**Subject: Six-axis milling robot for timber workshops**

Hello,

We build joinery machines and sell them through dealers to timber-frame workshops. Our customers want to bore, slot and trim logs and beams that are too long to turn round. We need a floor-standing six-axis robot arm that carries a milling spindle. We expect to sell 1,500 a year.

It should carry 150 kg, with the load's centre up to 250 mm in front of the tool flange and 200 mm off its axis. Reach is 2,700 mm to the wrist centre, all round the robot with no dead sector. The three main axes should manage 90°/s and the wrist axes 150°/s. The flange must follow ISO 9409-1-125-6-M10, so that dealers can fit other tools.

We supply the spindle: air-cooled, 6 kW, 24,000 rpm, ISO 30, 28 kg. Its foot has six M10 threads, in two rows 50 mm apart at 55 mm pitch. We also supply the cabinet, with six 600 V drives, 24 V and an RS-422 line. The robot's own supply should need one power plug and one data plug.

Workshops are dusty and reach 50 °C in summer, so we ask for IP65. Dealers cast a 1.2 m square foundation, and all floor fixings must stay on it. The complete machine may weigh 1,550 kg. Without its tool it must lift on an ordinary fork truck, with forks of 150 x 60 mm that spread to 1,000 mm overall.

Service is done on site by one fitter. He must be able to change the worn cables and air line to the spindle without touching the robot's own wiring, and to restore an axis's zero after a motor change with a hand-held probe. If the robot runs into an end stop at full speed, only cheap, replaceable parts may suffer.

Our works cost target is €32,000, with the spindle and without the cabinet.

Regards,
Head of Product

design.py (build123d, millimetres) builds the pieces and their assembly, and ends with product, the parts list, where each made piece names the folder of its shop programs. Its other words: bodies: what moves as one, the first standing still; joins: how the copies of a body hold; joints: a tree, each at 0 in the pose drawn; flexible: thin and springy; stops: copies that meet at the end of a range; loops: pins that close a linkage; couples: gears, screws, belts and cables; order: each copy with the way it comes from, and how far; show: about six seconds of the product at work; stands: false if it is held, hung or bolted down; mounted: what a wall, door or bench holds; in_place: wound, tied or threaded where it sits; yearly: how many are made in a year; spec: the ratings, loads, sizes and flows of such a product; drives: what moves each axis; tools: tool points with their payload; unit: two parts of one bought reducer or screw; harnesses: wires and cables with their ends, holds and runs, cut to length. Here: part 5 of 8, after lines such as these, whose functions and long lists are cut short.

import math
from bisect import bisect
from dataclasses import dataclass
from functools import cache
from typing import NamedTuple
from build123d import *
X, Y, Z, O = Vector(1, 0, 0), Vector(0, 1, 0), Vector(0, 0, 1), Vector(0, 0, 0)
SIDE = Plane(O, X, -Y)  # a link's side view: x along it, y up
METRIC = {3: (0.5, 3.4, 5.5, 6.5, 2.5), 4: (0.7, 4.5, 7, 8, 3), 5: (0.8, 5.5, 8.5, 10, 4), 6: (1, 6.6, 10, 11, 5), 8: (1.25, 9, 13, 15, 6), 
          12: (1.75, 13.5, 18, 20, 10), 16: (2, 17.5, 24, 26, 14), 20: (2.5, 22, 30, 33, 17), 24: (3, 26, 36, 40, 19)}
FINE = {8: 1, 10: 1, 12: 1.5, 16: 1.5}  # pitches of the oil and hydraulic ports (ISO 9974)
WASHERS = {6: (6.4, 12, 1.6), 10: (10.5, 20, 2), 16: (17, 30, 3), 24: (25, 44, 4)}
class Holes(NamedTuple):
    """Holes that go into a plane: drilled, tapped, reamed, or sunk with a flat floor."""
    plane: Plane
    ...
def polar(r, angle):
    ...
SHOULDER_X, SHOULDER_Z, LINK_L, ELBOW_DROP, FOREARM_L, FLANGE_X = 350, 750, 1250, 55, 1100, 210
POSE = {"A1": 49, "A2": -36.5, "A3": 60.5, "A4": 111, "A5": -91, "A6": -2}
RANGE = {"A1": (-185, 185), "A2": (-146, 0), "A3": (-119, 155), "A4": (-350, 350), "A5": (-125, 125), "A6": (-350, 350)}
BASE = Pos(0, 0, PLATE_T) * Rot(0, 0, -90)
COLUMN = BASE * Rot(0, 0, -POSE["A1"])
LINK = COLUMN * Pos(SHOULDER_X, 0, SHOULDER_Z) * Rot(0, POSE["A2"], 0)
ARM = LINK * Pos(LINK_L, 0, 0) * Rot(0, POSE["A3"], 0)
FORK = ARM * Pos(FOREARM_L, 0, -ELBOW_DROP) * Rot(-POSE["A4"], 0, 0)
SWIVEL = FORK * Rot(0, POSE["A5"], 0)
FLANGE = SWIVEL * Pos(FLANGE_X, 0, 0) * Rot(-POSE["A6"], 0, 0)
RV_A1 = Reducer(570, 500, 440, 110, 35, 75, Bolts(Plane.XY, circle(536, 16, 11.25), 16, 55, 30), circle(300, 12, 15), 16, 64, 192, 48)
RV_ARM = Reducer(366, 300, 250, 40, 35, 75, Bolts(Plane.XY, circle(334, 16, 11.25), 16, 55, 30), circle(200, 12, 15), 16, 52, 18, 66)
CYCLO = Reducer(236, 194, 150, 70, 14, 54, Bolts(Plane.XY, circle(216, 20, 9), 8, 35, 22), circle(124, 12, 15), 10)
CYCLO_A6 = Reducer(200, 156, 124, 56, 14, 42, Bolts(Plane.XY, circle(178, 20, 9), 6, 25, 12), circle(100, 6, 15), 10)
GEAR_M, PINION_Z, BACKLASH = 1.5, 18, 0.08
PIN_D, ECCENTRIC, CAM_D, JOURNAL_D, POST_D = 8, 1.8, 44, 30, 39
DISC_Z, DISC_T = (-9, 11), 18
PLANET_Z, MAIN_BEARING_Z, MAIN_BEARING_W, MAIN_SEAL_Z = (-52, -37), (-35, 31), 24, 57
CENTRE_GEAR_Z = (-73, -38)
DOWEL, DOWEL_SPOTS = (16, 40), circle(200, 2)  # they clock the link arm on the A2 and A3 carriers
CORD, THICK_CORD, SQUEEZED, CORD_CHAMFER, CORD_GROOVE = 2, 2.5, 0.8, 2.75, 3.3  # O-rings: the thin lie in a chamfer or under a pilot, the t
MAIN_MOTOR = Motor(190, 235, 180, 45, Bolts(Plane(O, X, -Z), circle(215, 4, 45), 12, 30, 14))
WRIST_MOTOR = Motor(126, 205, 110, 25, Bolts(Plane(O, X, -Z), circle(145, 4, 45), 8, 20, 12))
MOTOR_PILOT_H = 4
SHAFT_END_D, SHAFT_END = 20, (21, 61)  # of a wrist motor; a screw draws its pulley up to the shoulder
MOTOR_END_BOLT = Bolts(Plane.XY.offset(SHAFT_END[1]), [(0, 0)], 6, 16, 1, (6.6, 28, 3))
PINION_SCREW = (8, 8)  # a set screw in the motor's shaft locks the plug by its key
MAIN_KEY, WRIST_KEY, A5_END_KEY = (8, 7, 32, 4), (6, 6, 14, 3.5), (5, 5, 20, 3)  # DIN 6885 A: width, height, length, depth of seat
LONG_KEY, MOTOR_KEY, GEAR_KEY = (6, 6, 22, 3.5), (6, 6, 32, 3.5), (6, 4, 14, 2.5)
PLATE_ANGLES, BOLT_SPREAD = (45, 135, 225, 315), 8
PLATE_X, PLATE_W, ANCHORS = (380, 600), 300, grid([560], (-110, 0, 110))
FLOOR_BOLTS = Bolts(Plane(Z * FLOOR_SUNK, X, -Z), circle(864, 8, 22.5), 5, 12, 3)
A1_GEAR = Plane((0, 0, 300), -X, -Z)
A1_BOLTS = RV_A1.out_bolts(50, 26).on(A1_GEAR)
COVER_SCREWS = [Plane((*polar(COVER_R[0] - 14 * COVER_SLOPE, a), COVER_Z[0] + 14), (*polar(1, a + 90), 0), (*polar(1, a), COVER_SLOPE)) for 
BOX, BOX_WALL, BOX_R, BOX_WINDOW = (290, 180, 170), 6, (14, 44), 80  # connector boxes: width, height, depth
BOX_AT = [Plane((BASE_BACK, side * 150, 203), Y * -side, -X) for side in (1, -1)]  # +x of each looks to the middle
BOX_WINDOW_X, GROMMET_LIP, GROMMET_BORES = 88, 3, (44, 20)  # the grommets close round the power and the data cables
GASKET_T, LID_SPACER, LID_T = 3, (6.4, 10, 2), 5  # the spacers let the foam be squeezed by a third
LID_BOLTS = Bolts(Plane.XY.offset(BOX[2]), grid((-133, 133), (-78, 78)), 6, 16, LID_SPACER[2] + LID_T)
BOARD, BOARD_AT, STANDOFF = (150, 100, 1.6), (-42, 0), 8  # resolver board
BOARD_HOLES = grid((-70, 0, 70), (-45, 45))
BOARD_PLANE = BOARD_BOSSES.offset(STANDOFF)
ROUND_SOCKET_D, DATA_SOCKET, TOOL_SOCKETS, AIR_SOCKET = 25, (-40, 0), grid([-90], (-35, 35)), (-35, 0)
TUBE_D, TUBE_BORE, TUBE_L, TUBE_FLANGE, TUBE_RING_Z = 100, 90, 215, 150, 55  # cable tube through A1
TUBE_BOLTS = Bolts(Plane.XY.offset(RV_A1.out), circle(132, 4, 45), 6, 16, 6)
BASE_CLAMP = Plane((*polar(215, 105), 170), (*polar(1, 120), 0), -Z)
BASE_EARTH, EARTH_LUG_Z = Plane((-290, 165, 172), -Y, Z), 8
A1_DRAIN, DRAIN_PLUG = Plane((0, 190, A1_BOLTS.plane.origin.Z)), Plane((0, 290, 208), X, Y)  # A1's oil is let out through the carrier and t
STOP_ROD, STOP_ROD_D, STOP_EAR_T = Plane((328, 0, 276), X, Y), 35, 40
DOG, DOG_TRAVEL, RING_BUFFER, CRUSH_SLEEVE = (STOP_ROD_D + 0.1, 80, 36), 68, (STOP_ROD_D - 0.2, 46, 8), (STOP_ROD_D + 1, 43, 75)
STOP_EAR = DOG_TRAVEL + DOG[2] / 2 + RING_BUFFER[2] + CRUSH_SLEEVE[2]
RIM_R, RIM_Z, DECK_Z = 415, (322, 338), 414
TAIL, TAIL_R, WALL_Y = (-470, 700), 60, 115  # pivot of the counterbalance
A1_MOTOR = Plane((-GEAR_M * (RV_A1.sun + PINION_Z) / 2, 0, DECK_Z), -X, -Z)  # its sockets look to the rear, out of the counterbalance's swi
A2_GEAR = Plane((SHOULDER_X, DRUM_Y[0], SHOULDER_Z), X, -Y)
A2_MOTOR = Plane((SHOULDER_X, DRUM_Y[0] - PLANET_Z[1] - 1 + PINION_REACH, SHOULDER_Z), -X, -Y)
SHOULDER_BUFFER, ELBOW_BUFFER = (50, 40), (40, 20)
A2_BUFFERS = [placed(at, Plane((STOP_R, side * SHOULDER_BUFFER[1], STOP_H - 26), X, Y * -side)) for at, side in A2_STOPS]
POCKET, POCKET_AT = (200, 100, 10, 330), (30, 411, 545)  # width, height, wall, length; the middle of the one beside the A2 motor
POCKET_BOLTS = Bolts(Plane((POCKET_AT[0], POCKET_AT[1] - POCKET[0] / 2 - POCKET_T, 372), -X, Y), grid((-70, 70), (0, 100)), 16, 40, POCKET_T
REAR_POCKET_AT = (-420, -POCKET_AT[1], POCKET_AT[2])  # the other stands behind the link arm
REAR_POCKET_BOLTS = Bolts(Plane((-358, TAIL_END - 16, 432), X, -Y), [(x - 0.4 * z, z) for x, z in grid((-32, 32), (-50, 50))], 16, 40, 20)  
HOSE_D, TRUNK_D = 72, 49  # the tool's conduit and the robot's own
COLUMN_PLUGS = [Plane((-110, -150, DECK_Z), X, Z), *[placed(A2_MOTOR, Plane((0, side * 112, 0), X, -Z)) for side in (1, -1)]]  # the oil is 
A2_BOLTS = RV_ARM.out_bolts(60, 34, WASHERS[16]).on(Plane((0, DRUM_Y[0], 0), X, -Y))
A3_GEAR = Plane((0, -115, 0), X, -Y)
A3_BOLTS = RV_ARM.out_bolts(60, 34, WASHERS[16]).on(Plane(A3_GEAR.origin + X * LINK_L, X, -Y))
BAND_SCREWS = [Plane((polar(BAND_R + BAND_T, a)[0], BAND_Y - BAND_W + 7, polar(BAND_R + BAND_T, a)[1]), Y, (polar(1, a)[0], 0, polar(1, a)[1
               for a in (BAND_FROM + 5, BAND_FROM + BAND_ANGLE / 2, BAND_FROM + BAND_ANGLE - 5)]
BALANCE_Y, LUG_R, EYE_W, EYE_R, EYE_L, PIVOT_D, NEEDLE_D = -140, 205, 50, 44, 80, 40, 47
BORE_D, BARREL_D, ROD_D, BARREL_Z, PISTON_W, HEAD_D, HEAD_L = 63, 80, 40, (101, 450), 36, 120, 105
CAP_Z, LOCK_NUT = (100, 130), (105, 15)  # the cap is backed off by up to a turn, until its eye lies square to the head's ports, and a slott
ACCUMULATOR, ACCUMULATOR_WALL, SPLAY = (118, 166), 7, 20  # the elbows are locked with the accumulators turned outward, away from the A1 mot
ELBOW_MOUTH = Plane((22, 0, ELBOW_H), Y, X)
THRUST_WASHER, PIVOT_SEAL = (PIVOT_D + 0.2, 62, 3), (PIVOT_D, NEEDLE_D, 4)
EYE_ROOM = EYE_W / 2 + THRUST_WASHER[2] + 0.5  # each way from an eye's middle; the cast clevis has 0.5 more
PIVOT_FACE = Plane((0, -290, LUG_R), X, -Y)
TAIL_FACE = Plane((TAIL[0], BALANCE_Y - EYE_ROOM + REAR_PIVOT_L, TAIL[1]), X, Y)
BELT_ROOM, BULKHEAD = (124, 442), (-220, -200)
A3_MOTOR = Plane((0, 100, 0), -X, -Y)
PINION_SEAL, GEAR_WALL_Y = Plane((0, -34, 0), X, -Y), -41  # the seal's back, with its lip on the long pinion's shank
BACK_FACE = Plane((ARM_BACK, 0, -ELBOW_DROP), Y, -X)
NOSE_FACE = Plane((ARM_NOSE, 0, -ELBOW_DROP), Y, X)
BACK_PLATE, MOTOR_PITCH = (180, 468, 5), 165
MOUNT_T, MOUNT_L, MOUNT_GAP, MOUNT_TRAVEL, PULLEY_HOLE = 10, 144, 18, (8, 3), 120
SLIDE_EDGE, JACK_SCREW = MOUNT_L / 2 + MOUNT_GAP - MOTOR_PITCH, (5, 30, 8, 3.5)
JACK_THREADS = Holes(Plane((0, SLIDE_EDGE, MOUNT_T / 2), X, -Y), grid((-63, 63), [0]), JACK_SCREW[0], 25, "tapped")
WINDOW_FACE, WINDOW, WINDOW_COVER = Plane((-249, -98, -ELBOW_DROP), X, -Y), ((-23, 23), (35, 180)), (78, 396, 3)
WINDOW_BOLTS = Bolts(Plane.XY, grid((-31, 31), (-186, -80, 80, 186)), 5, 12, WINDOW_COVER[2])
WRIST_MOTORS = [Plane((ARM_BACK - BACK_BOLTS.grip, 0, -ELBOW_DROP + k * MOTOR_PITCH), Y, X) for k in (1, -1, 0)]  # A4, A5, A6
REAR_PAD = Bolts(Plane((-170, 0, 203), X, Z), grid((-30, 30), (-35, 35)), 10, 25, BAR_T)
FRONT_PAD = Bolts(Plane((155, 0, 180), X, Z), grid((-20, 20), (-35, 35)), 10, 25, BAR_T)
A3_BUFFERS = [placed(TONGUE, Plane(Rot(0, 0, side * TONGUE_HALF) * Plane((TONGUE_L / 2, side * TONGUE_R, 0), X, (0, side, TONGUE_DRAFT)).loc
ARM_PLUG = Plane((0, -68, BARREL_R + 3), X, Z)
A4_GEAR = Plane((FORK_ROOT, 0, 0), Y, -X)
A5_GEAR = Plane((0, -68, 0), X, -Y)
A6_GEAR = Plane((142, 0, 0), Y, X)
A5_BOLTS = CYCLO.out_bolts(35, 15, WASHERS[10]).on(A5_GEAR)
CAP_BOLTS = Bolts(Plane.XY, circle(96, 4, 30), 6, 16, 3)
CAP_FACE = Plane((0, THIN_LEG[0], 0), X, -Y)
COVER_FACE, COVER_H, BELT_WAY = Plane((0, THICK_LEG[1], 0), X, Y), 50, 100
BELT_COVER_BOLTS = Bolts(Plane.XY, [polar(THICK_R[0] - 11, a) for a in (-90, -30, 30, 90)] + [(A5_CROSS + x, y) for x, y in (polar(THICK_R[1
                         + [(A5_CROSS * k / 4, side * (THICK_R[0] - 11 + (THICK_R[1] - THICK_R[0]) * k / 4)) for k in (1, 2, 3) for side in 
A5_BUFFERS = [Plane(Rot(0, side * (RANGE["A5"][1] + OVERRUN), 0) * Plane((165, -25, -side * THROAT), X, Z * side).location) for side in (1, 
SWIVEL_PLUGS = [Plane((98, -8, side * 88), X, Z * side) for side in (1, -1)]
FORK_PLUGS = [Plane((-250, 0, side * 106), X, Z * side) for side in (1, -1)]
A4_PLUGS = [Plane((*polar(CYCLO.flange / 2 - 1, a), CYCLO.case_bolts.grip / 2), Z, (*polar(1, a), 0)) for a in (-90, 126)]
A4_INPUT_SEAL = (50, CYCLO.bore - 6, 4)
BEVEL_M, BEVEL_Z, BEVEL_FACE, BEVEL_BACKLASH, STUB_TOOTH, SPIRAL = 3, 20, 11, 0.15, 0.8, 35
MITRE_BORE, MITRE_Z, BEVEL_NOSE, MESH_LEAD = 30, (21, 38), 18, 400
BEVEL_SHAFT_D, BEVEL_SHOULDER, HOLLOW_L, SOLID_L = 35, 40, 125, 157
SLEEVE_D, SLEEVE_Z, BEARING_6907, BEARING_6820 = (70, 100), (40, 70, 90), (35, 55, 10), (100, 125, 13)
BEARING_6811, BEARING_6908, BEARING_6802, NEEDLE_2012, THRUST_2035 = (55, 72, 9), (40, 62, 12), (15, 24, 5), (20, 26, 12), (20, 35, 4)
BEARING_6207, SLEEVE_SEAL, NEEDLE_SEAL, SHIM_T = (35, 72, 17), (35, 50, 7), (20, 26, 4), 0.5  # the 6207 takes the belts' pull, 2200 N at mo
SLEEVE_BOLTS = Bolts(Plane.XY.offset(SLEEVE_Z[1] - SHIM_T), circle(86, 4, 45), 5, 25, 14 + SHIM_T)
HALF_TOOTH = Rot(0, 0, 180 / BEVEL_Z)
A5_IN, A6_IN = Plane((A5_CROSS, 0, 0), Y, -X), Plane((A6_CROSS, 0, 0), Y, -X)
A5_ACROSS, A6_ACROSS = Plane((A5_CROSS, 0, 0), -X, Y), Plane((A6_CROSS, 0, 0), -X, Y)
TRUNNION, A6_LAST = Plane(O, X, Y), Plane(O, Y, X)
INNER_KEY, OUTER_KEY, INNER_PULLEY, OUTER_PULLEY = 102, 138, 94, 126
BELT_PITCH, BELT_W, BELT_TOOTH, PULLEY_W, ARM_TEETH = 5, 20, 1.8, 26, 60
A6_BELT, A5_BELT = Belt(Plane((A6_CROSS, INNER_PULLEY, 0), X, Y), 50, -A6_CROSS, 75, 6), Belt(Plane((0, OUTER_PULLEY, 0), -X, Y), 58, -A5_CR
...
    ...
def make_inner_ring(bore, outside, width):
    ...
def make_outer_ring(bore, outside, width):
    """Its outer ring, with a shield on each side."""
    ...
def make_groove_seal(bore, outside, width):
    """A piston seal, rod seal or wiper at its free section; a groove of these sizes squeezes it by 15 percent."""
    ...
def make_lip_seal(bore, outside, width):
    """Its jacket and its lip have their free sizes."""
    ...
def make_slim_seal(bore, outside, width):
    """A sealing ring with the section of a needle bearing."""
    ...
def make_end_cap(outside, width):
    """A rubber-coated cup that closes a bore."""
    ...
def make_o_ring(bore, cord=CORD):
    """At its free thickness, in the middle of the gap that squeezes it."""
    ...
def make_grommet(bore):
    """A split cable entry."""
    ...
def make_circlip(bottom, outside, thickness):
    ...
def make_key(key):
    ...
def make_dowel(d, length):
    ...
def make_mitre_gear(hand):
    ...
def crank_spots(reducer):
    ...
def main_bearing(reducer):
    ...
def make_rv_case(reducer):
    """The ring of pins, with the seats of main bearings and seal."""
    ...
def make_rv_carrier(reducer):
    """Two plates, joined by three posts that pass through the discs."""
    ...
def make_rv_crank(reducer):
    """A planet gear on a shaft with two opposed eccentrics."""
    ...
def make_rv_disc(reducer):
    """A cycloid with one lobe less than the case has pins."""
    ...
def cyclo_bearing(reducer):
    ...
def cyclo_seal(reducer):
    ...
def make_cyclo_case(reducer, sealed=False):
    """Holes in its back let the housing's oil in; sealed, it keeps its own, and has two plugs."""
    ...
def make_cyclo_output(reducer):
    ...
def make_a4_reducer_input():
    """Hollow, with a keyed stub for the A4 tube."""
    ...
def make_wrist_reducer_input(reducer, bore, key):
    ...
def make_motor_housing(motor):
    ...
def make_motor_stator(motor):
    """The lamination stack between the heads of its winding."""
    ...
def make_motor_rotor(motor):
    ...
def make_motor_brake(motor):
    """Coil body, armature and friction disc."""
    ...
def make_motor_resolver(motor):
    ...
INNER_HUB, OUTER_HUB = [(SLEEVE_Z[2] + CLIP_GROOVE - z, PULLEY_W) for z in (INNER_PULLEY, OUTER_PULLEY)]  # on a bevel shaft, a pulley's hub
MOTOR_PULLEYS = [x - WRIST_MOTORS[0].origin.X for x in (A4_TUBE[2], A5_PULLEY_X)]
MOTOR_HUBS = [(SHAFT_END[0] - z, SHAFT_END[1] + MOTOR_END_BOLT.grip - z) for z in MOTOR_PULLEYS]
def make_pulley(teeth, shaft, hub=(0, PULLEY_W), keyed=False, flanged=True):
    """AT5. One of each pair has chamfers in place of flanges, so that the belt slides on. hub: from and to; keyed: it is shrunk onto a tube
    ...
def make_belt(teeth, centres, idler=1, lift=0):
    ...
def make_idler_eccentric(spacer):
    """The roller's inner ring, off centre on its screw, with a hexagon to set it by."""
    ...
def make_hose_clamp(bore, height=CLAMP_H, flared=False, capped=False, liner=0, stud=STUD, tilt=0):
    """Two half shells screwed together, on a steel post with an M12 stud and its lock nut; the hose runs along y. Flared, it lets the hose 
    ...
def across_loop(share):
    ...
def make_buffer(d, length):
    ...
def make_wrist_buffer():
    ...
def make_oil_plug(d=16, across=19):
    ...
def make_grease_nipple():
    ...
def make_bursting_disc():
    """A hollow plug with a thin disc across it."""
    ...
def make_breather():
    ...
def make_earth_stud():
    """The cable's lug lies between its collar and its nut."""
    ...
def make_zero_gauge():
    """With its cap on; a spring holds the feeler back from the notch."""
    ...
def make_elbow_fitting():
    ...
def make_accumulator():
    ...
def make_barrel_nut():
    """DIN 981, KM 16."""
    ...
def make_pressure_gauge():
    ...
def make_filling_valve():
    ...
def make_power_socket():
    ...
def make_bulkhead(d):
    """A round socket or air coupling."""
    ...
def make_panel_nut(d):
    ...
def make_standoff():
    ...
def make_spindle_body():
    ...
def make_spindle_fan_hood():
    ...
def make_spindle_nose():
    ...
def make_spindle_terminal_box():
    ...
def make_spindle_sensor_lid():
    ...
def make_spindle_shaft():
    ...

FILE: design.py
def make_tool_holder():
    """ISO 30 with an ER32 collet and nut."""
    with BuildPart() as part:
        revolve(half_section(closed([(17.6, -48.4), (31.75, 0), (31.75, 2), (50, 2), *groove(50, 43, 8, 4), (50, 17), (40, 17), (40, 26), (50, 26, 1), (50, HOLDER_L - 8, 6)])), Axis.Z)
        cut(rod(CUTTER_D, HOLDER_L - 48, HOLDER_L))
    return part.part


def make_cutter():
    with BuildPart() as part:
        Cylinder(CUTTER_D / 2, CUTTER_L, align=(Align.CENTER, Align.CENTER, Align.MIN))
        cut(*[Rot(0, 0, a) * block((1.5, CUTTER_D), (0, CUTTER_D), (CUTTER_L - 60, CUTTER_L)) for a in (0, 180)])
    return part.part


# The assembly's helpers

def on(frame, *planes):
    for plane in planes:
        frame = frame * (plane.location if isinstance(plane, Plane) else plane)
    return frame


def up(z):
    return Pos(0, 0, z)


def screws(frame, bolts):
    return [frame * at * up(bolts.washer[2]) * make_screw(bolts.size, bolts.length) for at in bolts.places()]


def washers(frame, bolts):
    return [frame * at * make_ring(*bolts.washer) for at in bolts.places()]


def point(frame, *p):
    return [round(v, 3) for v in (frame * Pos(*p or (0, 0, 0))).position]


def way(frame, direction=Z):
    return [round(v, 7) for v in (frame * Pos(direction)).position - frame.position]


def each(name, first, last=None):
    return [f"{name}-{k}" for k in (range(first, last + 1) if last else range(1, first + 1))]


def put(copies, frame, direction=Z, travel=80):
    return {"put": copies if isinstance(copies, list) else [copies], "from": way(frame, direction), "travel": travel}


def rings(ring, *sleeves):
    return [f"Bearing {size} {ring}-{k}" for k in sleeves for size in (6907, 6207)]


def mitre(k):
    """The key, gear and snap ring of a bevel shaft."""
    return [f"Gear key-{k}", MITRE_GEARS[k - 1], f"Gear ring-{k}"]


def mitre_steps(k, at):
    return [put(copy, at, direction) for copy, direction in zip(mitre(k), (X, -Z, -Z))]


def meshed(group, at, hand):
    """A spiral gear turns as it goes into mesh."""
    return {**put(group, at, Z, 160), "lead": hand * MESH_LEAD, "at": point(at, 0, 0, 0)}


def bevel_unit(k):
    """The steps that build a bevel shaft into its sleeve."""
    at, shaft, key = BEVELS[k - 1], BEVEL_SHAFTS[k - 1], BEVEL_KEYS[k - 1]
    return [{"put": [f"Bearing sleeve-{k}"]}, *[put(f"Sleeve seal-{k}", at)] * (k < 5), put([f"Bearing 6907 inner-{k}", f"Bearing 6907 outer-{k}"], at, -Z), put([f"Bearing 6207 inner-{k}", f"Bearing 6207 outer-{k}"], at),
            {"group": f"geared shaft {k}", "steps": [{"put": [shaft]}, *mitre_steps(k, at)]},
            put(f"@geared shaft {k}", at, -Z, 160), put(f"Circlip 35-{k}", at), put(key, at, X), put(f"Sleeve shim-{k}", at, -Z)]


def steer(copy, frame, *moves):
    return {"put": [copy], "path": [way(frame, move) for move in moves]}


def threads(*features):
    return [{"male": False, "d": f.d, "pitch": f.pitch, "from": point(f.plane.location, x, y, 0), "to": point(f.plane.location, x, y, -f.depth)}
            for f in features if isinstance(f, Holes) and f.kind == "tapped" for x, y in f.spots]


def thread(d, z0, z1, male=True, pitch=None):
    return [{"male": male, "d": d, "pitch": pitch or METRIC[d][0], "from": [0, 0, z0], "to": [0, 0, z1]}]


def stud_end(d, length):
    return thread(d, 0, -length, pitch=FINE[d])


def hinge(name, carrier, moves, frame, direction=Z):
    ends = {"range": [end - POSE[name] for end in RANGE[name]]} if name in RANGE else {}
    return {"name": name, "type": "hinge", "on": carrier, "moves": moves, "at": point(frame), "axis": way(frame, direction), **ends}


def balance(a2):
    """Angle and length of the counterbalance at an angle of A2."""
    reach = (Pos(SHOULDER_X, 0, SHOULDER_Z) * Rot(0, a2, 0) * up(LUG_R)).position - Vector(TAIL[0], 0, TAIL[1])
    return math.degrees(math.atan2(reach.X, reach.Z)), reach.length


FLIP = Rot(180, 0, 0)
R1, R2, R3 = on(COLUMN, A1_GEAR), on(COLUMN, A2_GEAR), on(ARM, A3_GEAR)  # the reducers' cases
R4, R5, R6 = on(FORK, A4_GEAR), on(SWIVEL, A5_GEAR), on(SWIVEL, A6_GEAR)
C1, C2, C3 = on(BASE, A1_GEAR), on(LINK, Pos(-SHOULDER_X, 0, -SHOULDER_Z), A2_GEAR), on(LINK, Pos(LINK_L, 0, 0), A3_GEAR)  # their carriers
C4, C5, C6 = on(ARM, Pos(FOREARM_L, 0, -ELBOW_DROP), A4_GEAR), on(FORK, A5_GEAR), on(FLANGE, Pos(-FLANGE_X, 0, 0), A6_GEAR)
MAIN_GEARS = [(C1, RV_A1, POSE["A1"]), (C2, RV_ARM, POSE["A2"]), (C3, RV_ARM, -POSE["A3"])]  # with the turn of the case on the carrier
M1, M2, M3 = MAIN_MOTORS = on(COLUMN, A1_MOTOR), on(COLUMN, A2_MOTOR), on(ARM, A3_MOTOR)
M4, M5, M6 = SMALL_MOTORS = [on(ARM, at) for at in WRIST_MOTORS]


def cranks(carrier, reducer, turn):
    return [carrier * Pos(*at) * Rot(0, 0, reducer.pins * turn) for at in crank_spots(reducer)]


def discs(carrier, reducer, turn):
    return [carrier * Pos(*polar(ECCENTRIC, reducer.pins * turn + half), z) * Rot(0, 0, half) for z, half in zip(DISC_Z, (0, 180))]


def sun_turn(carrier, reducer, turn):
    """How far the sun gear stands turned in its case."""
    return -turn * (1 + reducer.pins * reducer.planet / reducer.sun)


ROTORS = [M1 * Rot(0, 0, 180 / PINION_Z - sun_turn(*MAIN_GEARS[0]) * RV_A1.sun / PINION_Z), M2 * Rot(0, 0, sun_turn(*MAIN_GEARS[1])), M3 * Rot(0, 0, sun_turn(*MAIN_GEARS[2]))]
BARREL_AT = COLUMN * Pos(TAIL[0], BALANCE_Y, TAIL[1]) * Rot(0, balance(POSE["A2"])[0], 0)
ROD_AT = BARREL_AT * up(balance(POSE["A2"])[1])
PINS = [on(COLUMN, TAIL_FACE), on(LINK, PIVOT_FACE)]
ELBOWS = [on(BARREL_AT, at, Rot(0, 0, turn)) for at, turn in zip(HEAD_PORTS, (-SPLAY, SPLAY))]
SLEEVES = [on(FORK, A5_IN), on(FORK, A6_ACROSS), on(SWIVEL, TRUNNION), on(FORK, A5_ACROSS), on(SWIVEL, A6_LAST)]
BEVELS = [SLEEVES[0] * HALF_TOOTH, *SLEEVES[1:4], SLEEVES[4] * HALF_TOOTH]
BEVEL_SHAFTS = each("Hollow bevel shaft", 3) + each("Solid bevel shaft", 2)
BEVEL_KEYS = each("Wrist key", 3) + each("Long wrist key", 2)
STUB = on(FORK, A6_IN, HALF_TOOTH)
LEFT_MITRES, RIGHT_MITRES = [BEVELS[0], STUB, BEVELS[2]], [BEVELS[3], BEVELS[1], BEVELS[4]]
MITRE_GEARS = ["Left mitre gear-1", "Right mitre gear-2", "Left mitre gear-3", "Right mitre gear-1", "Right mitre gear-3", "Left mitre gear-2"]  # on the five bevel shafts and the input shaft
A5_AXIS = on(FORK, TRUNNION)
TUBE_AXIS = on(ARM, Plane((0, 0, -ELBOW_DROP), Y, X))
INNER_TURN = Rot(0, 0, -POSE["A4"] - 180 / BEVEL_Z)  # of the two inner tubes
HOUSING, BACK, TOOL, CUTTING = on(ARM, NOSE_FACE), on(ARM, BACK_FACE), on(FLANGE, TOOL_FACE), on(FLANGE, SPINDLE)
SLIDES = [BACK * Rot(0, 0, a) * Pos(0, MOTOR_PITCH, BACK_PLATE[2]) for a in (180, 0)]
CARTRIDGES = [on(frame, at) for frame, at in zip((COLUMN, COLUMN, LINK, FORK, SWIVEL, SWIVEL), GAUGES.values())]
NOTCH_PINS = [on(frame, NOTCHES[axis]) for frame, axis in ((BASE, "A1"), (LINK, "A2"), (HOUSING, "A4"), (FORK, "A5"), (TOOL, "A6"))]
STRAPS, A1_STOP = [on(FORK, A4_STRAP), on(SWIVEL, A6_STRAP)], on(BASE, STOP_ROD)
BOXES = [on(BASE, at) for at in BOX_AT]
SEAT_AT = on(ARM, across_loop(SPRING_SEAT))
A3_SOCKETS = [on(ARM, JUNCTION, at) for at in JUNCTION_PORTS]
LIDS = [at * up(BOX[2] + LID_SPACER[2]) for at in BOXES]
ROLLERS = [on(FORK, bolts.plane) * Pos(IDLER_THROW, 0, spacer + 1) for bolts, spacer in zip(IDLER_BOLTS, IDLER_SPACERS)]
IN_CHAMFER, UNDER_PILOT = up(-SQUEEZED * CORD / 2), up(MOTOR_PILOT_H + SQUEEZED * CORD / 2)


if __name__ == "__main__":
    assembly = Compound(children=[
        *[BASE * Rot(0, 0, a) * make_floor_plate() for a in PLATE_ANGLES],  # Floor plate
        *[BASE * Rot(0, 0, a) * Pos(*at) * make_floor_anchor() for a in PLATE_ANGLES for at in ANCHORS],  # Floor anchor
        BASE * make_base(),  # Base-1
        BASE * make_base_cover(),  # Base cover-1
        *[on(BASE, at) * make_ring(*WASHERS[6]) for at in COVER_SCREWS],  # Base cover washer
        *[on(BASE, at) * up(WASHERS[6][2]) * make_screw(6, 12) for at in COVER_SCREWS],  # Base cover screw
        on(BASE, FLOOR_BOLTS.plane) * make_base_floor(),  # Base floor-1
        *screws(BASE, FLOOR_BOLTS),  # Base floor screw
        on(BASE, A1_DRAIN) * IN_CHAMFER * make_o_ring(20),  # Drain O-ring-1
        A1_STOP * make_stop_rod(),  # Stop rod-1
        A1_STOP * make_stop_dog(),  # Stop dog-1
        *[at * up(DOG_TRAVEL + DOG[2] / 2) * make_ring(*RING_BUFFER) for at in (A1_STOP, A1_STOP * FLIP)],  # Ring buffer
        *[at * up(STOP_EAR - CRUSH_SLEEVE[2]) * make_crush_sleeve() for at in (A1_STOP, A1_STOP * FLIP)],  # Crush sleeve
        COLUMN * make_column(),  # Column-1
        LINK * make_link_arm(),  # Link arm-1
        ARM * make_forearm(),  # Forearm-1
        HOUSING * make_wrist_housing(),  # Wrist housing-1
        FORK * make_fork(),  # Fork-1
        SWIVEL * make_swivel_housing(),  # Swivel housing-1
        TOOL * make_tool_flange(),  # Tool flange-1
        on(FORK, COVER_FACE) * make_belt_cover(),  # Belt cover-1
        on(FORK, CAP_FACE) * make_wrist_cap(),  # Wrist cap-1
        on(FORK, CAP_FACE) * make_centring_bush(),  # Centring bush-1
        R1 * make_rv_case(RV_A1),  # A1 reducer case-1
        C1 * make_rv_carrier(RV_A1),  # A1 reducer carrier-1
        *[at * make_rv_crank(RV_A1) for at in cranks(*MAIN_GEARS[0])],  # A1 reducer crank
        *[at * make_rv_disc(RV_A1) for at in discs(*MAIN_GEARS[0])],  # A1 reducer disc
        *[C1 * up(z) * make_inner_ring(*main_bearing(RV_A1)) for z in MAIN_BEARING_Z],  # A1 main bearing inner
        *[R1 * up(z) * make_outer_ring(*main_bearing(RV_A1)) for z in MAIN_BEARING_Z],  # A1 main bearing outer
        R1 * up(MAIN_SEAL_Z + 8) * FLIP * make_lip_seal(RV_A1.carrier, RV_A1.body - 20, 8),  # A1 reducer seal-1
        R2 * make_rv_case(RV_ARM),  # Arm reducer case-1
        C2 * make_rv_carrier(RV_ARM),  # Arm reducer carrier-1
        *[at * make_rv_crank(RV_ARM) for at in cranks(*MAIN_GEARS[1])],  # Arm reducer crank
        *[at * make_rv_disc(RV_ARM) for at in discs(*MAIN_GEARS[1])],  # Arm reducer disc
        *[C2 * up(z) * make_inner_ring(*main_bearing(RV_ARM)) for z in MAIN_BEARING_Z],  # Arm main bearing inner
        *[R2 * up(z) * make_outer_ring(*main_bearing(RV_ARM)) for z in MAIN_BEARING_Z],  # Arm main bearing outer
        R2 * up(MAIN_SEAL_Z + 8) * FLIP * make_lip_seal(RV_ARM.carrier, RV_ARM.body - 20, 8),  # Arm reducer seal-1
        R3 * make_rv_case(RV_ARM),  # Arm reducer case-2
        C3 * make_rv_carrier(RV_ARM),  # Arm reducer carrier-2
        *[at * make_rv_crank(RV_ARM) for at in cranks(*MAIN_GEARS[2])],  # Arm reducer crank
        *[at * make_rv_disc(RV_ARM) for at in discs(*MAIN_GEARS[2])],  # Arm reducer disc
        *[C3 * up(z) * make_inner_ring(*main_bearing(RV_ARM)) for z in MAIN_BEARING_Z],  # Arm main bearing inner
        *[R3 * up(z) * make_outer_ring(*main_bearing(RV_ARM)) for z in MAIN_BEARING_Z],  # Arm main bearing outer
        R3 * up(MAIN_SEAL_Z + 8) * FLIP * make_lip_seal(RV_ARM.carrier, RV_ARM.body - 20, 8),  # Arm reducer seal-2
        C1 * make_cable_tube(),  # Cable tube-1
        R1 * Rot(0, 0, sun_turn(*MAIN_GEARS[0])) * make_centre_gear(),  # Centre gear-1
        *[C1 * up(z) * make_inner_ring(*BEARING_6820) for z in GEAR_BEARING_Z],  # Bearing 6820 inner
        *[C1 * up(z) * make_outer_ring(*BEARING_6820) for z in GEAR_BEARING_Z],  # Bearing 6820 outer
        C1 * up(CENTRE_GEAR_Z[0] - 3.05) * make_circlip(96.5, 108, 3),  # Circlip 100-1
        COLUMN * up(DECK_Z) * FLIP * make_lip_seal(100, 120, 12),  # Cable tube seal-1
        C1 * up(TUBE_RING_Z + CORD_GROOVE / 2) * make_o_ring(TUBE_RING_D, THICK_CORD),  # Cable tube O-ring-1
        R1 * IN_CHAMFER * make_o_ring(RV_A1.body),  # A1 case O-ring-1
        *[at * IN_CHAMFER * make_o_ring(RV_ARM.body) for at in (R2, R3)],  # Arm case O-ring
        *[at * IN_CHAMFER * make_o_ring(CYCLO.body) for at in (R4, R5)],  # Wrist case O-ring
        R6 * IN_CHAMFER * make_o_ring(CYCLO_A6.body),  # A6 case O-ring-1
        *[at * UNDER_PILOT * make_o_ring(MAIN_MOTOR.pilot - 2 * CORD) for at in MAIN_MOTORS],  # Motor O-ring
        *[at * make_motor_housing(MAIN_MOTOR) for at in MAIN_MOTORS],  # Main motor housing
        *[at * make_motor_stator(MAIN_MOTOR) for at in MAIN_MOTORS],  # Main motor stator
        *[at * make_motor_rotor(MAIN_MOTOR) for at in ROTORS],  # Main motor rotor
        *[at * make_motor_brake(MAIN_MOTOR) for at in MAIN_MOTORS],  # Main motor brake
        *[at * make_motor_resolver(MAIN_MOTOR) for at in MAIN_MOTORS],  # Main motor resolver
        *[at * make_motor_housing(WRIST_MOTOR) for at in SMALL_MOTORS],  # Wrist motor housing
        *[at * make_motor_stator(WRIST_MOTOR) for at in SMALL_MOTORS],  # Wrist motor stator
        *[at * make_motor_rotor(WRIST_MOTOR) for at in (M4, M5, M6 * INNER_TURN)],  # Wrist motor rotor
        *[at * make_motor_brake(WRIST_MOTOR) for at in SMALL_MOTORS],  # Wrist motor brake
        *[at * make_motor_resolver(WRIST_MOTOR) for at in SMALL_MOTORS],  # Wrist motor resolver
        *[at * make_pinion() for at in ROTORS[:2]],  # Pinion
        ROTORS[2] * make_long_pinion(),  # Long pinion-1
        *[on(at, PINION_KEY) * make_key(MAIN_KEY) for at in ROTORS],  # Pinion key
        *[on(at, PINION_LOCK) * make_set_screw(*PINION_SCREW) for at in ROTORS],  # Pinion set screw
        on(ARM, PINION_SEAL) * make_lip_seal(32, 47, 7),  # Pinion seal-1
        R4 * make_cyclo_case(CYCLO, sealed=True),  # A4 reducer case-1
        *[at * make_slim_seal(*A4_INPUT_SEAL) for at in (R4 * up(-CYCLO.rear), C4 * up(CYCLO.out - 2) * FLIP)],  # A4 input seal
        *[on(R4, at) * make_oil_plug(10, 12) for at in A4_PLUGS],  # A4 oil plug
        C4 * make_cyclo_output(CYCLO),  # Wrist reducer output-1
        C4 * make_a4_reducer_input(),  # A4 reducer input-1
        C4 * up(CYCLO.out - 34) * make_inner_ring(*cyclo_bearing(CYCLO)),  # Wrist output bearing inner-1
        R4 * up(CYCLO.out - 34) * make_outer_ring(*cyclo_bearing(CYCLO)),  # Wrist output bearing outer-1
        R4 * up(CYCLO.out - 6) * FLIP * make_lip_seal(*cyclo_seal(CYCLO)),  # Wrist reducer seal-1
        R5 * make_cyclo_case(CYCLO),  # A5 reducer case-1
        C5 * make_cyclo_output(CYCLO),  # Wrist reducer output-2
        C5 * make_wrist_reducer_input(CYCLO, A5_END_D, A5_END_KEY),  # A5 reducer input-1
        C5 * up(CYCLO.out - 34) * make_inner_ring(*cyclo_bearing(CYCLO)),  # Wrist output bearing inner-2
        R5 * up(CYCLO.out - 34) * make_outer_ring(*cyclo_bearing(CYCLO)),  # Wrist output bearing outer-2
        R5 * up(CYCLO.out - 6) * FLIP * make_lip_seal(*cyclo_seal(CYCLO)),  # Wrist reducer seal-2
        R6 * make_cyclo_case(CYCLO_A6),  # A6 reducer case-1
        C6 * make_cyclo_output(CYCLO_A6),  # A6 reducer output-1
        R6 * HALF_TOOTH * make_wrist_reducer_input(CYCLO_A6, BEVEL_SHAFT_D + SLIDE, WRIST_KEY),  # A6 reducer input-1
        C6 * up(CYCLO_A6.out - 34) * make_inner_ring(*cyclo_bearing(CYCLO_A6)),  # A6 output bearing inner-1
        R6 * up(CYCLO_A6.out - 34) * make_outer_ring(*cyclo_bearing(CYCLO_A6)),  # A6 output bearing outer-1
        R6 * up(CYCLO_A6.out - 6) * FLIP * make_lip_seal(*cyclo_seal(CYCLO_A6)),  # A6 reducer seal-1
        *[at * make_bearing_sleeve() for at in SLEEVES],  # Bearing sleeve
        *[at * make_hollow_bevel_shaft() for at in BEVELS[:3]],  # Hollow bevel shaft
        *[at * make_solid_bevel_shaft() for at in BEVELS[3:]],  # Solid bevel shaft
        *[at * up(SLEEVE_Z[0]) * make_inner_ring(*BEARING_6907) for at in SLEEVES],  # Bearing 6907 inner
        *[at * up(SLEEVE_Z[0]) * make_outer_ring(*BEARING_6907) for at in SLEEVES],  # Bearing 6907 outer

        *[at * up(SLEEVE_SHOULDERS[1]) * make_inner_ring(*BEARING_6207) for at in SLEEVES],  # Bearing 6207 inner
        *[at * up(SLEEVE_SHOULDERS[1]) * make_outer_ring(*BEARING_6207) for at in SLEEVES],  # Bearing 6207 outer
        *[at * up(SLEEVE_SHOULDERS[1] - 3) * FLIP * make_lip_seal(*SLEEVE_SEAL) for at in SLEEVES[:4]],  # Sleeve seal
        *[on(at, SLEEVE_BOLTS.plane) * make_sleeve_shim() for at in SLEEVES],  # Sleeve shim
        *[at * up(SLEEVE_Z[2] + 0.05) * make_circlip(*CIRCLIP_35) for at in BEVELS],  # Circlip 35
        *[at * up(z + PULLEY_W + 0.05) * make_circlip(*CIRCLIP_35) for at, z in zip(BEVELS[1:], (INNER_PULLEY, INNER_PULLEY, OUTER_PULLEY))],  # Circlip 35
        *[at * up(STOP_CLIP + 0.05) * make_circlip(*CIRCLIP_35) for at in (A1_STOP, A1_STOP * FLIP)],  # Circlip 35
        STUB * make_input_bevel_shaft(),  # Input bevel shaft-1
        A5_AXIS * make_a5_shaft(),  # A5 shaft-1
        *[at * make_mitre_gear(-1) for at in LEFT_MITRES],  # Left mitre gear
        *[at * make_mitre_gear(1) for at in RIGHT_MITRES],  # Right mitre gear
        *[on(at, MITRE_KEY) * make_key(GEAR_KEY) for at in (*BEVELS, STUB)],  # Gear key
        *[at * up(MITRE_Z[0] - CLIP_GROOVE + 0.05) * make_circlip(*GEAR_RING) for at in (*BEVELS, STUB)],  # Gear ring
        *[on(at, HOLLOW_KEY) * make_key(WRIST_KEY) for at in BEVELS[:3]],  # Wrist key
        *[on(at, SOLID_KEY) * make_key(LONG_KEY) for at in BEVELS[3:]],  # Long wrist key
        on(A5_AXIS, A5_PULLEY_SEAT) * make_key(LONG_KEY),  # Long wrist key-3
        on(A5_AXIS, A5_END_SEAT) * make_key(A5_END_KEY),  # A5 end key-1
        *[BEVELS[k] * up(NEEDLE_Z) * make_ring(NEEDLE_2012[0] + SLIDE, NEEDLE_2012[1] + 5 * FIT, NEEDLE_2012[2]) for k in (0, 2)],  # Needle bearing 20
        *[BEVELS[k] * up(HOLLOW_L) * FLIP * make_slim_seal(*NEEDLE_SEAL) for k in (0, 2)],  # Inner shaft seal
        BEVELS[1] * up(HOLLOW_L - 1) * FLIP * make_end_cap(NEEDLE_2012[1], 6.5),  # Cross shaft cap-1
        on(FORK, CAP_FACE) * up(-2) * FLIP * make_end_cap(*BUSH_CAP),  # Bush cap-1
        *[washer for bolt in A5_END_BOLTS for washer in washers(A5_AXIS, bolt)],  # A5 shaft washer
        *[screw for bolt in A5_END_BOLTS for screw in screws(A5_AXIS, bolt)],  # A5 shaft screw
        STUB * up(STUB_STEP) * make_ring(THRUST_2035[0] + SLIDE, *THRUST_2035[1:]),  # Thrust bearing-1
        STUB * up(PILOT_Z[0]) * make_inner_ring(*BEARING_6802),  # Bearing 6802 inner-1
        STUB * up(PILOT_Z[0]) * make_outer_ring(*BEARING_6802),  # Bearing 6802 outer-1
        A5_AXIS * up(SUPPORT_Y) * make_inner_ring(*BEARING_6820),  # Bearing 6820 inner-3
        A5_AXIS * up(SUPPORT_Y) * make_outer_ring(*BEARING_6820),  # Bearing 6820 outer-3
        BEVELS[1] * up(INNER_PULLEY) * make_pulley(A6_BELT.teeth, BEVEL_SHAFT_D, INNER_HUB, flanged=False),  # A6 cross pulley-1
        BEVELS[2] * up(INNER_PULLEY) * make_pulley(A6_BELT.teeth, BEVEL_SHAFT_D, INNER_HUB),  # A6 shaft pulley-1
        BEVELS[3] * up(OUTER_PULLEY) * make_pulley(A5_BELT.teeth, BEVEL_SHAFT_D, OUTER_HUB, flanged=False),  # A5 cross pulley-1
        A5_AXIS * up(OUTER_PULLEY) * make_pulley(A5_BELT.teeth, A5_SEAT_D),  # A5 shaft pulley-1
        on(FORK, A6_BELT.plane) * make_belt(*A6_BELT[1:]),  # A6 belt-1
        on(FORK, A5_BELT.plane) * make_belt(*A5_BELT[1:]),  # A5 belt-1
        on(FORK, IDLER_BOLTS[0].plane) * make_idler_eccentric(IDLER_SPACERS[0]),  # A6 idler eccentric-1
        on(FORK, IDLER_BOLTS[1].plane) * make_idler_eccentric(IDLER_SPACERS[1]),  # A5 idler eccentric-1
        *[at * make_outer_ring(*IDLER) for at in ROLLERS],  # Idler roller
        TUBE_AXIS * up(A4_TUBE[2]) * make_a4_drive_tube(),  # A4 drive tube-1
        TUBE_AXIS * INNER_TURN * up(A5_TUBE[2]) * make_a5_drive_tube(),  # A5 drive tube-1
        TUBE_AXIS * INNER_TURN * up(A6_TUBE_X[0]) * make_a6_drive_tube(),  # A6 drive tube-1
        M6 * INNER_TURN * up(SHAFT_END[0]) * make_motor_hub(),  # Motor hub-1
        STUB * up(SPLINE_FROM) * make_spline_hub(),  # Spline hub-1
        TUBE_AXIS * up(BULKHEAD[0]) * make_inner_ring(*BEARING_6811),  # Bearing 6811 inner-1
        TUBE_AXIS * up(BULKHEAD[0]) * make_outer_ring(*BEARING_6811),  # Bearing 6811 outer-1
        TUBE_AXIS * up(A5_TUBE[2]) * make_inner_ring(*BEARING_6908),  # Bearing 6908 inner-1
        TUBE_AXIS * up(A5_TUBE[2]) * make_outer_ring(*BEARING_6908),  # Bearing 6908 outer-1
        TUBE_AXIS * make_bearing_flange(),  # Bearing flange-1
        TUBE_AXIS * up(A4_TUBE[2]) * make_pulley(ARM_TEETH, A4_TUBE[0], keyed=True),  # A4 tube pulley-1
        TUBE_AXIS * INNER_TURN * up(A5_PULLEY_X) * make_pulley(ARM_TEETH, A5_TUBE[0], keyed=True),  # A5 tube pulley-1
        M4 * up(MOTOR_PULLEYS[0]) * make_pulley(ARM_TEETH, SHAFT_END_D, MOTOR_HUBS[0], flanged=False),  # Motor pulley-1
        M5 * up(MOTOR_PULLEYS[1]) * make_pulley(ARM_TEETH, SHAFT_END_D, MOTOR_HUBS[1], flanged=False),  # Short motor pulley-1
        *[washer for at in (M4, M5) for washer in washers(at, MOTOR_END_BOLT)],  # Motor pulley washer
        *[screw for at in (M4, M5) for screw in screws(at, MOTOR_END_BOLT)],  # Motor pulley screw
        *[TUBE_AXIS * up(x) * Rot(0, 0, a) * make_belt(ARM_TEETH, MOTOR_PITCH) for x, a in ((A4_TUBE[2], 90), (A5_PULLEY_X, -90))],  # Motor belt
        on(ARM, TUBE_SEAT) * make_bearing_retainer(),  # Bearing retainer-1
        BACK * make_back_plate(),  # Back plate-1
        BACK * up(BACK_PLATE[2]) * make_motor_mount(),  # Motor mount-1
        *[at * make_motor_slide() for at in SLIDES],  # Motor slide
        *[on(at, JACK_THREADS.plane) * Pos(*spot, MOUNT_GAP - JACK_SCREW[3]) * make_hexagon_screw(*JACK_SCREW) for at in SLIDES for spot in JACK_THREADS.spots],  # Jack screw
        on(ARM, WINDOW_FACE) * make_window_cover(),  # Window cover-1
        *screws(on(ARM, WINDOW_FACE), WINDOW_BOLTS),  # Window screw
        *[at * make_cylinder_eye() for at in (BARREL_AT, ROD_AT * FLIP)],  # Cylinder eye
        *[on(at, side) * up(-20 - PIVOT_SEAL[2]) * make_ring(PIVOT_D + SLIDE, NEEDLE_D + 6 * FIT, 20) for at in (BARREL_AT, ROD_AT) for side in EYE_SIDES],  # Needle bearing 40
        *[on(at, side) * up(-PIVOT_SEAL[2]) * make_slim_seal(*PIVOT_SEAL) for at in (BARREL_AT, ROD_AT) for side in EYE_SIDES],  # Pivot seal
        *[on(at, side) * up(EYE_ROOM - EYE_W / 2) * FLIP * make_ring(*THRUST_WASHER) for at in (BARREL_AT, ROD_AT) for side in EYE_SIDES],  # Thrust washer
        *[on(at, NIPPLE) * make_grease_nipple() for at in (BARREL_AT, ROD_AT)],  # Grease nipple
        BARREL_AT * make_cylinder_cap(),  # Cylinder cap-1
        BARREL_AT * make_cylinder_barrel(),  # Cylinder barrel-1
        BARREL_AT * up(CAP_Z[1]) * make_barrel_nut(),  # Barrel nut-1
        BARREL_AT * make_cylinder_head(),  # Cylinder head-1
        ROD_AT * make_piston_rod(),  # Piston rod-1
        ROD_AT * up(PISTON_Z) * make_piston(),  # Piston-1
        ROD_AT * up(PISTON_RING_Z + CORD_GROOVE / 2) * make_o_ring(PISTON_RING_D, THICK_CORD),  # Piston O-ring-1
        ROD_AT * up(PISTON_Z - PISTON_W) * FLIP * make_piston_nut(),  # Piston nut-1
        ROD_AT * up(PISTON_Z - 21) * make_groove_seal(*PISTON_SEAL),  # Piston seal-1
        BARREL_AT * up(ROD_SEAL_Z) * make_groove_seal(*ROD_SEAL),  # Rod seal-1
        BARREL_AT * up(ROD_WIPER_Z) * make_groove_seal(*ROD_WIPER),  # Rod wiper-1
        BARREL_AT * up(BARREL_RING_Z + CORD_GROOVE / 2) * make_o_ring(BARREL_RING_D, THICK_CORD),  # Barrel O-ring-1
        on(BARREL_AT, BREATHER) * make_breather(),  # Breather-1
        *[at * make_elbow_fitting() for at in ELBOWS],  # Elbow fitting
        *[on(at, ELBOW_MOUTH) * make_accumulator() for at in ELBOWS],  # Accumulator
        on(BARREL_AT, HEAD_PORTS[2]) * make_pressure_gauge(),  # Pressure gauge-1
        on(BARREL_AT, HEAD_PORTS[3]) * make_filling_valve(),  # Filling valve-1
        on(BARREL_AT, BURST_PORT) * make_bursting_disc(),  # Bursting disc-1
        PINS[0] * make_rear_pivot_pin(),  # Rear pivot pin-1
        PINS[1] * make_pivot_pin(),  # Pivot pin-1
        *[at * make_pin_keeper() for at in PINS],  # Pin keeper
        on(LINK, BAND_AT) * make_shoulder_band(),  # Shoulder band-1
        *[on(LINK, at) * make_screw(6, 12) for at in BAND_SCREWS],  # Band screw
        *[on(COLUMN, at) * make_buffer(*SHOULDER_BUFFER) for at in A2_BUFFERS],  # Shoulder buffer
        *[on(ARM, at) * make_buffer(*ELBOW_BUFFER) for at in A3_BUFFERS],  # Stop buffer
        *[on(FORK, at) * make_wrist_buffer() for at in A5_BUFFERS],  # Wrist buffer
        *[on(COLUMN, Plane(at, Y, X)) * make_lift_pocket() for at in (POCKET_AT, REAR_POCKET_AT)],  # Lift pocket
        on(COLUMN, POCKET_BOLTS.plane) * make_pocket_plate(),  # Pocket plate-1
        on(COLUMN, REAR_POCKET_BOLTS.plane) * make_pocket_flange(),  # Pocket flange-1
        *[on(COLUMN, at) * make_pocket_web() for at in POCKET_WEBS],  # Pocket web
        *[at * make_connector_box() for at in BOXES],  # Connector box
        *[at * up(BOX[2] + (LID_SPACER[2] - GASKET_T) / 2) * make_box_gasket() for at in BOXES],  # Box gasket
        *[at * Pos(*spot, BOX[2]) * make_ring(*LID_SPACER) for at in BOXES for spot in LID_BOLTS.spots],  # Lid spacer
        BOXES[0] * Pos(BOX_WINDOW_X, 0) * make_grommet(GROMMET_BORES[0]),  # Power grommet-1
        BOXES[1] * Pos(BOX_WINDOW_X, 0) * make_grommet(GROMMET_BORES[1]),  # Data grommet-1
        LIDS[0] * make_power_lid(),  # Power lid-1
        LIDS[1] * make_data_lid(),  # Data lid-1
        on(LIDS[0], POWER_FACE) * make_power_socket(),  # Power socket-1
        *[LIDS[0] * Pos(*at, LID_T) * make_bulkhead(ROUND_SOCKET_D) for at in TOOL_SOCKETS],  # Round socket
        LIDS[1] * Pos(*DATA_SOCKET, LID_T) * make_bulkhead(ROUND_SOCKET_D),  # Round socket-3
        *[LIDS[0] * Pos(*at) * make_panel_nut(ROUND_SOCKET_D) for at in TOOL_SOCKETS],  # Socket nut
        LIDS[1] * Pos(*DATA_SOCKET) * make_panel_nut(ROUND_SOCKET_D),  # Socket nut-3
        LIDS[0] * Pos(*AIR_SOCKET, LID_T) * make_bulkhead(16),  # Air coupling-1
        LIDS[0] * Pos(*AIR_SOCKET) * make_panel_nut(16),  # Air coupling nut-1
        on(BOXES[1], BOARD_PLANE) * make_resolver_board(),  # Resolver board-1
        *[on(BOXES[1], BOARD_PLANE) * Pos(*at, -STANDOFF) * make_standoff() for at in BOARD_HOLES],  # Standoff
        on(ARM, REAR_PAD.plane) * make_rear_hose_bar(),  # Rear hose bar-1
        on(ARM, FRONT_PAD.plane) * make_front_hose_bar(),  # Front hose bar-1
        on(ARM, GUARD_AT) * make_hose_guard(),  # Hose guard-1
        on(ARM, SHELF_AT) * make_hose_shelf(),  # Hose shelf-1
        on(ARM, JUNCTION) * make_junction_plate(),  # Junction plate-1
        *screws(on(ARM, JUNCTION), JUNCTION_BOLTS),  # Junction screw
        *[at * make_bulkhead(ROUND_SOCKET_D) for at in A3_SOCKETS[:2]],  # Round socket
        *[at * up(-JUNCTION_T) * make_panel_nut(ROUND_SOCKET_D) for at in A3_SOCKETS[:2]],  # Socket nut
        A3_SOCKETS[2] * make_bulkhead(16),  # Air coupling-2
        A3_SOCKETS[2] * up(-JUNCTION_T) * make_panel_nut(16),  # Air coupling nut-2
        TOOL * make_tool_adapter(),  # Tool adapter-1
        TOOL * make_centring_spigot(),  # Centring spigot-1
        on(FLANGE, ROD) * make_holder_rod(),  # Holder rod-1
        TOOL * Pos(*PIN_AT, -9) * make_dowel(10, 40),  # Flange pin-1
        TOOL * up(ADAPTER_T) * make_wedge_plate(),  # Wedge plate-1
        on(FLANGE, BEAM_AT) * make_spindle_beam(),  # Spindle beam-1
        *[on(FLANGE, SIDE) * up(z) * make_wedge_gusset() for z in (GUSSET_OUT - GUSSET_T, -GUSSET_OUT)],  # Wedge gusset
        CUTTING * make_spindle_body(),  # Spindle body-1
        CUTTING * make_spindle_fan_hood(),  # Spindle fan hood-1
        CUTTING * make_spindle_nose(),  # Spindle nose-1
        CUTTING * make_spindle_terminal_box(),  # Spindle terminal box-1
        CUTTING * make_spindle_shaft(),  # Spindle shaft-1
        on(CUTTING, Plane((74, -40, -24), Z, (1, -1, 0))) * make_spindle_sensor_lid(),  # Spindle sensor lid-1
        CUTTING * up(SPINDLE_Z[5] + 8) * make_tool_holder(),  # Tool holder-1
        CUTTING * up(SPINDLE_Z[5] + HOLDER_L - 40) * make_cutter(),  # Cutter-1
        *screws(C1, TUBE_BOLTS),  # Cable tube screw
        *screws(R1, RV_A1.case_bolts),  # A1 case screw
        *[on(BASE, at) * make_hose_clamp(TRUNK_D) for at in [BASE_CLAMP]],  # Harness clamp
        *[on(BASE, at) * make_earth_stud() for at in [BASE_EARTH]],  # Earth stud
        *screws(BASE, A1_BOLTS),  # A1 carrier screw
        *screws(R2, RV_ARM.case_bolts),  # Arm case screw
        *screws(M1, MAIN_MOTOR.bolts),  # Main motor screw
        *screws(M2, MAIN_MOTOR.bolts),  # Main motor screw
        *[on(COLUMN, at) * make_oil_plug() for at in COLUMN_PLUGS],  # Oil plug
        *[at * Pos(*spot, RV_ARM.out - DOWEL[1] / 2) * make_dowel(*DOWEL) for at in (C2, C3) for spot in DOWEL_SPOTS],  # Carrier dowel
        *washers(LINK, A2_BOLTS),  # Arm carrier washer
        *screws(LINK, A2_BOLTS),  # Arm carrier screw
        *screws(R3, RV_ARM.case_bolts),  # Arm case screw
        *screws(M3, MAIN_MOTOR.bolts),  # Main motor screw
        *[on(ARM, at) * make_oil_plug() for at in [ARM_PLUG]],  # Oil plug
        *washers(LINK, A3_BOLTS),  # Arm carrier washer
        *screws(LINK, A3_BOLTS),  # Arm carrier screw
        *screws(SLEEVES[0], SLEEVE_BOLTS),  # Sleeve screw
        *screws(SLEEVES[1], SLEEVE_BOLTS),  # Sleeve screw
        *screws(SLEEVES[3], SLEEVE_BOLTS),  # Sleeve screw
        *screws(SLEEVES[4], SLEEVE_BOLTS),  # Sleeve screw
        *screws(R6, CYCLO_A6.case_bolts),  # A6 case screw
        *screws(TOOL, FLANGE_BOLTS),  # Flange screw
        *[on(SWIVEL, at) * make_oil_plug() for at in SWIVEL_PLUGS],  # Oil plug
        *screws(R5, CYCLO.case_bolts),  # Wrist case screw
        *washers(FORK, A5_BOLTS),  # A5 output washer
        *screws(FORK, A5_BOLTS),  # A5 output screw
        *screws(on(FORK, CAP_FACE), CAP_BOLTS),  # Wrist cap screw
        *screws(SLEEVES[2], SLEEVE_BOLTS),  # Sleeve screw
        *screws(FORK, IDLER_BOLTS[0]),  # A6 idler screw
        *screws(FORK, IDLER_BOLTS[1]),  # A5 idler screw
        *screws(on(FORK, COVER_FACE), BELT_COVER_BOLTS),  # Belt cover screw
        *[on(FORK, at) * make_oil_plug() for at in FORK_PLUGS],  # Oil plug
        on(BASE, DRAIN_PLUG) * make_oil_plug(),  # Oil plug-9
        *[at * make_zero_gauge() for at in CARTRIDGES],  # Zero gauge
        *[at * make_notch_pin() for at in NOTCH_PINS],  # Notch pin
        on(ARM, NOTCHES["A3"]) * make_long_notch_pin(),  # Long notch pin-1
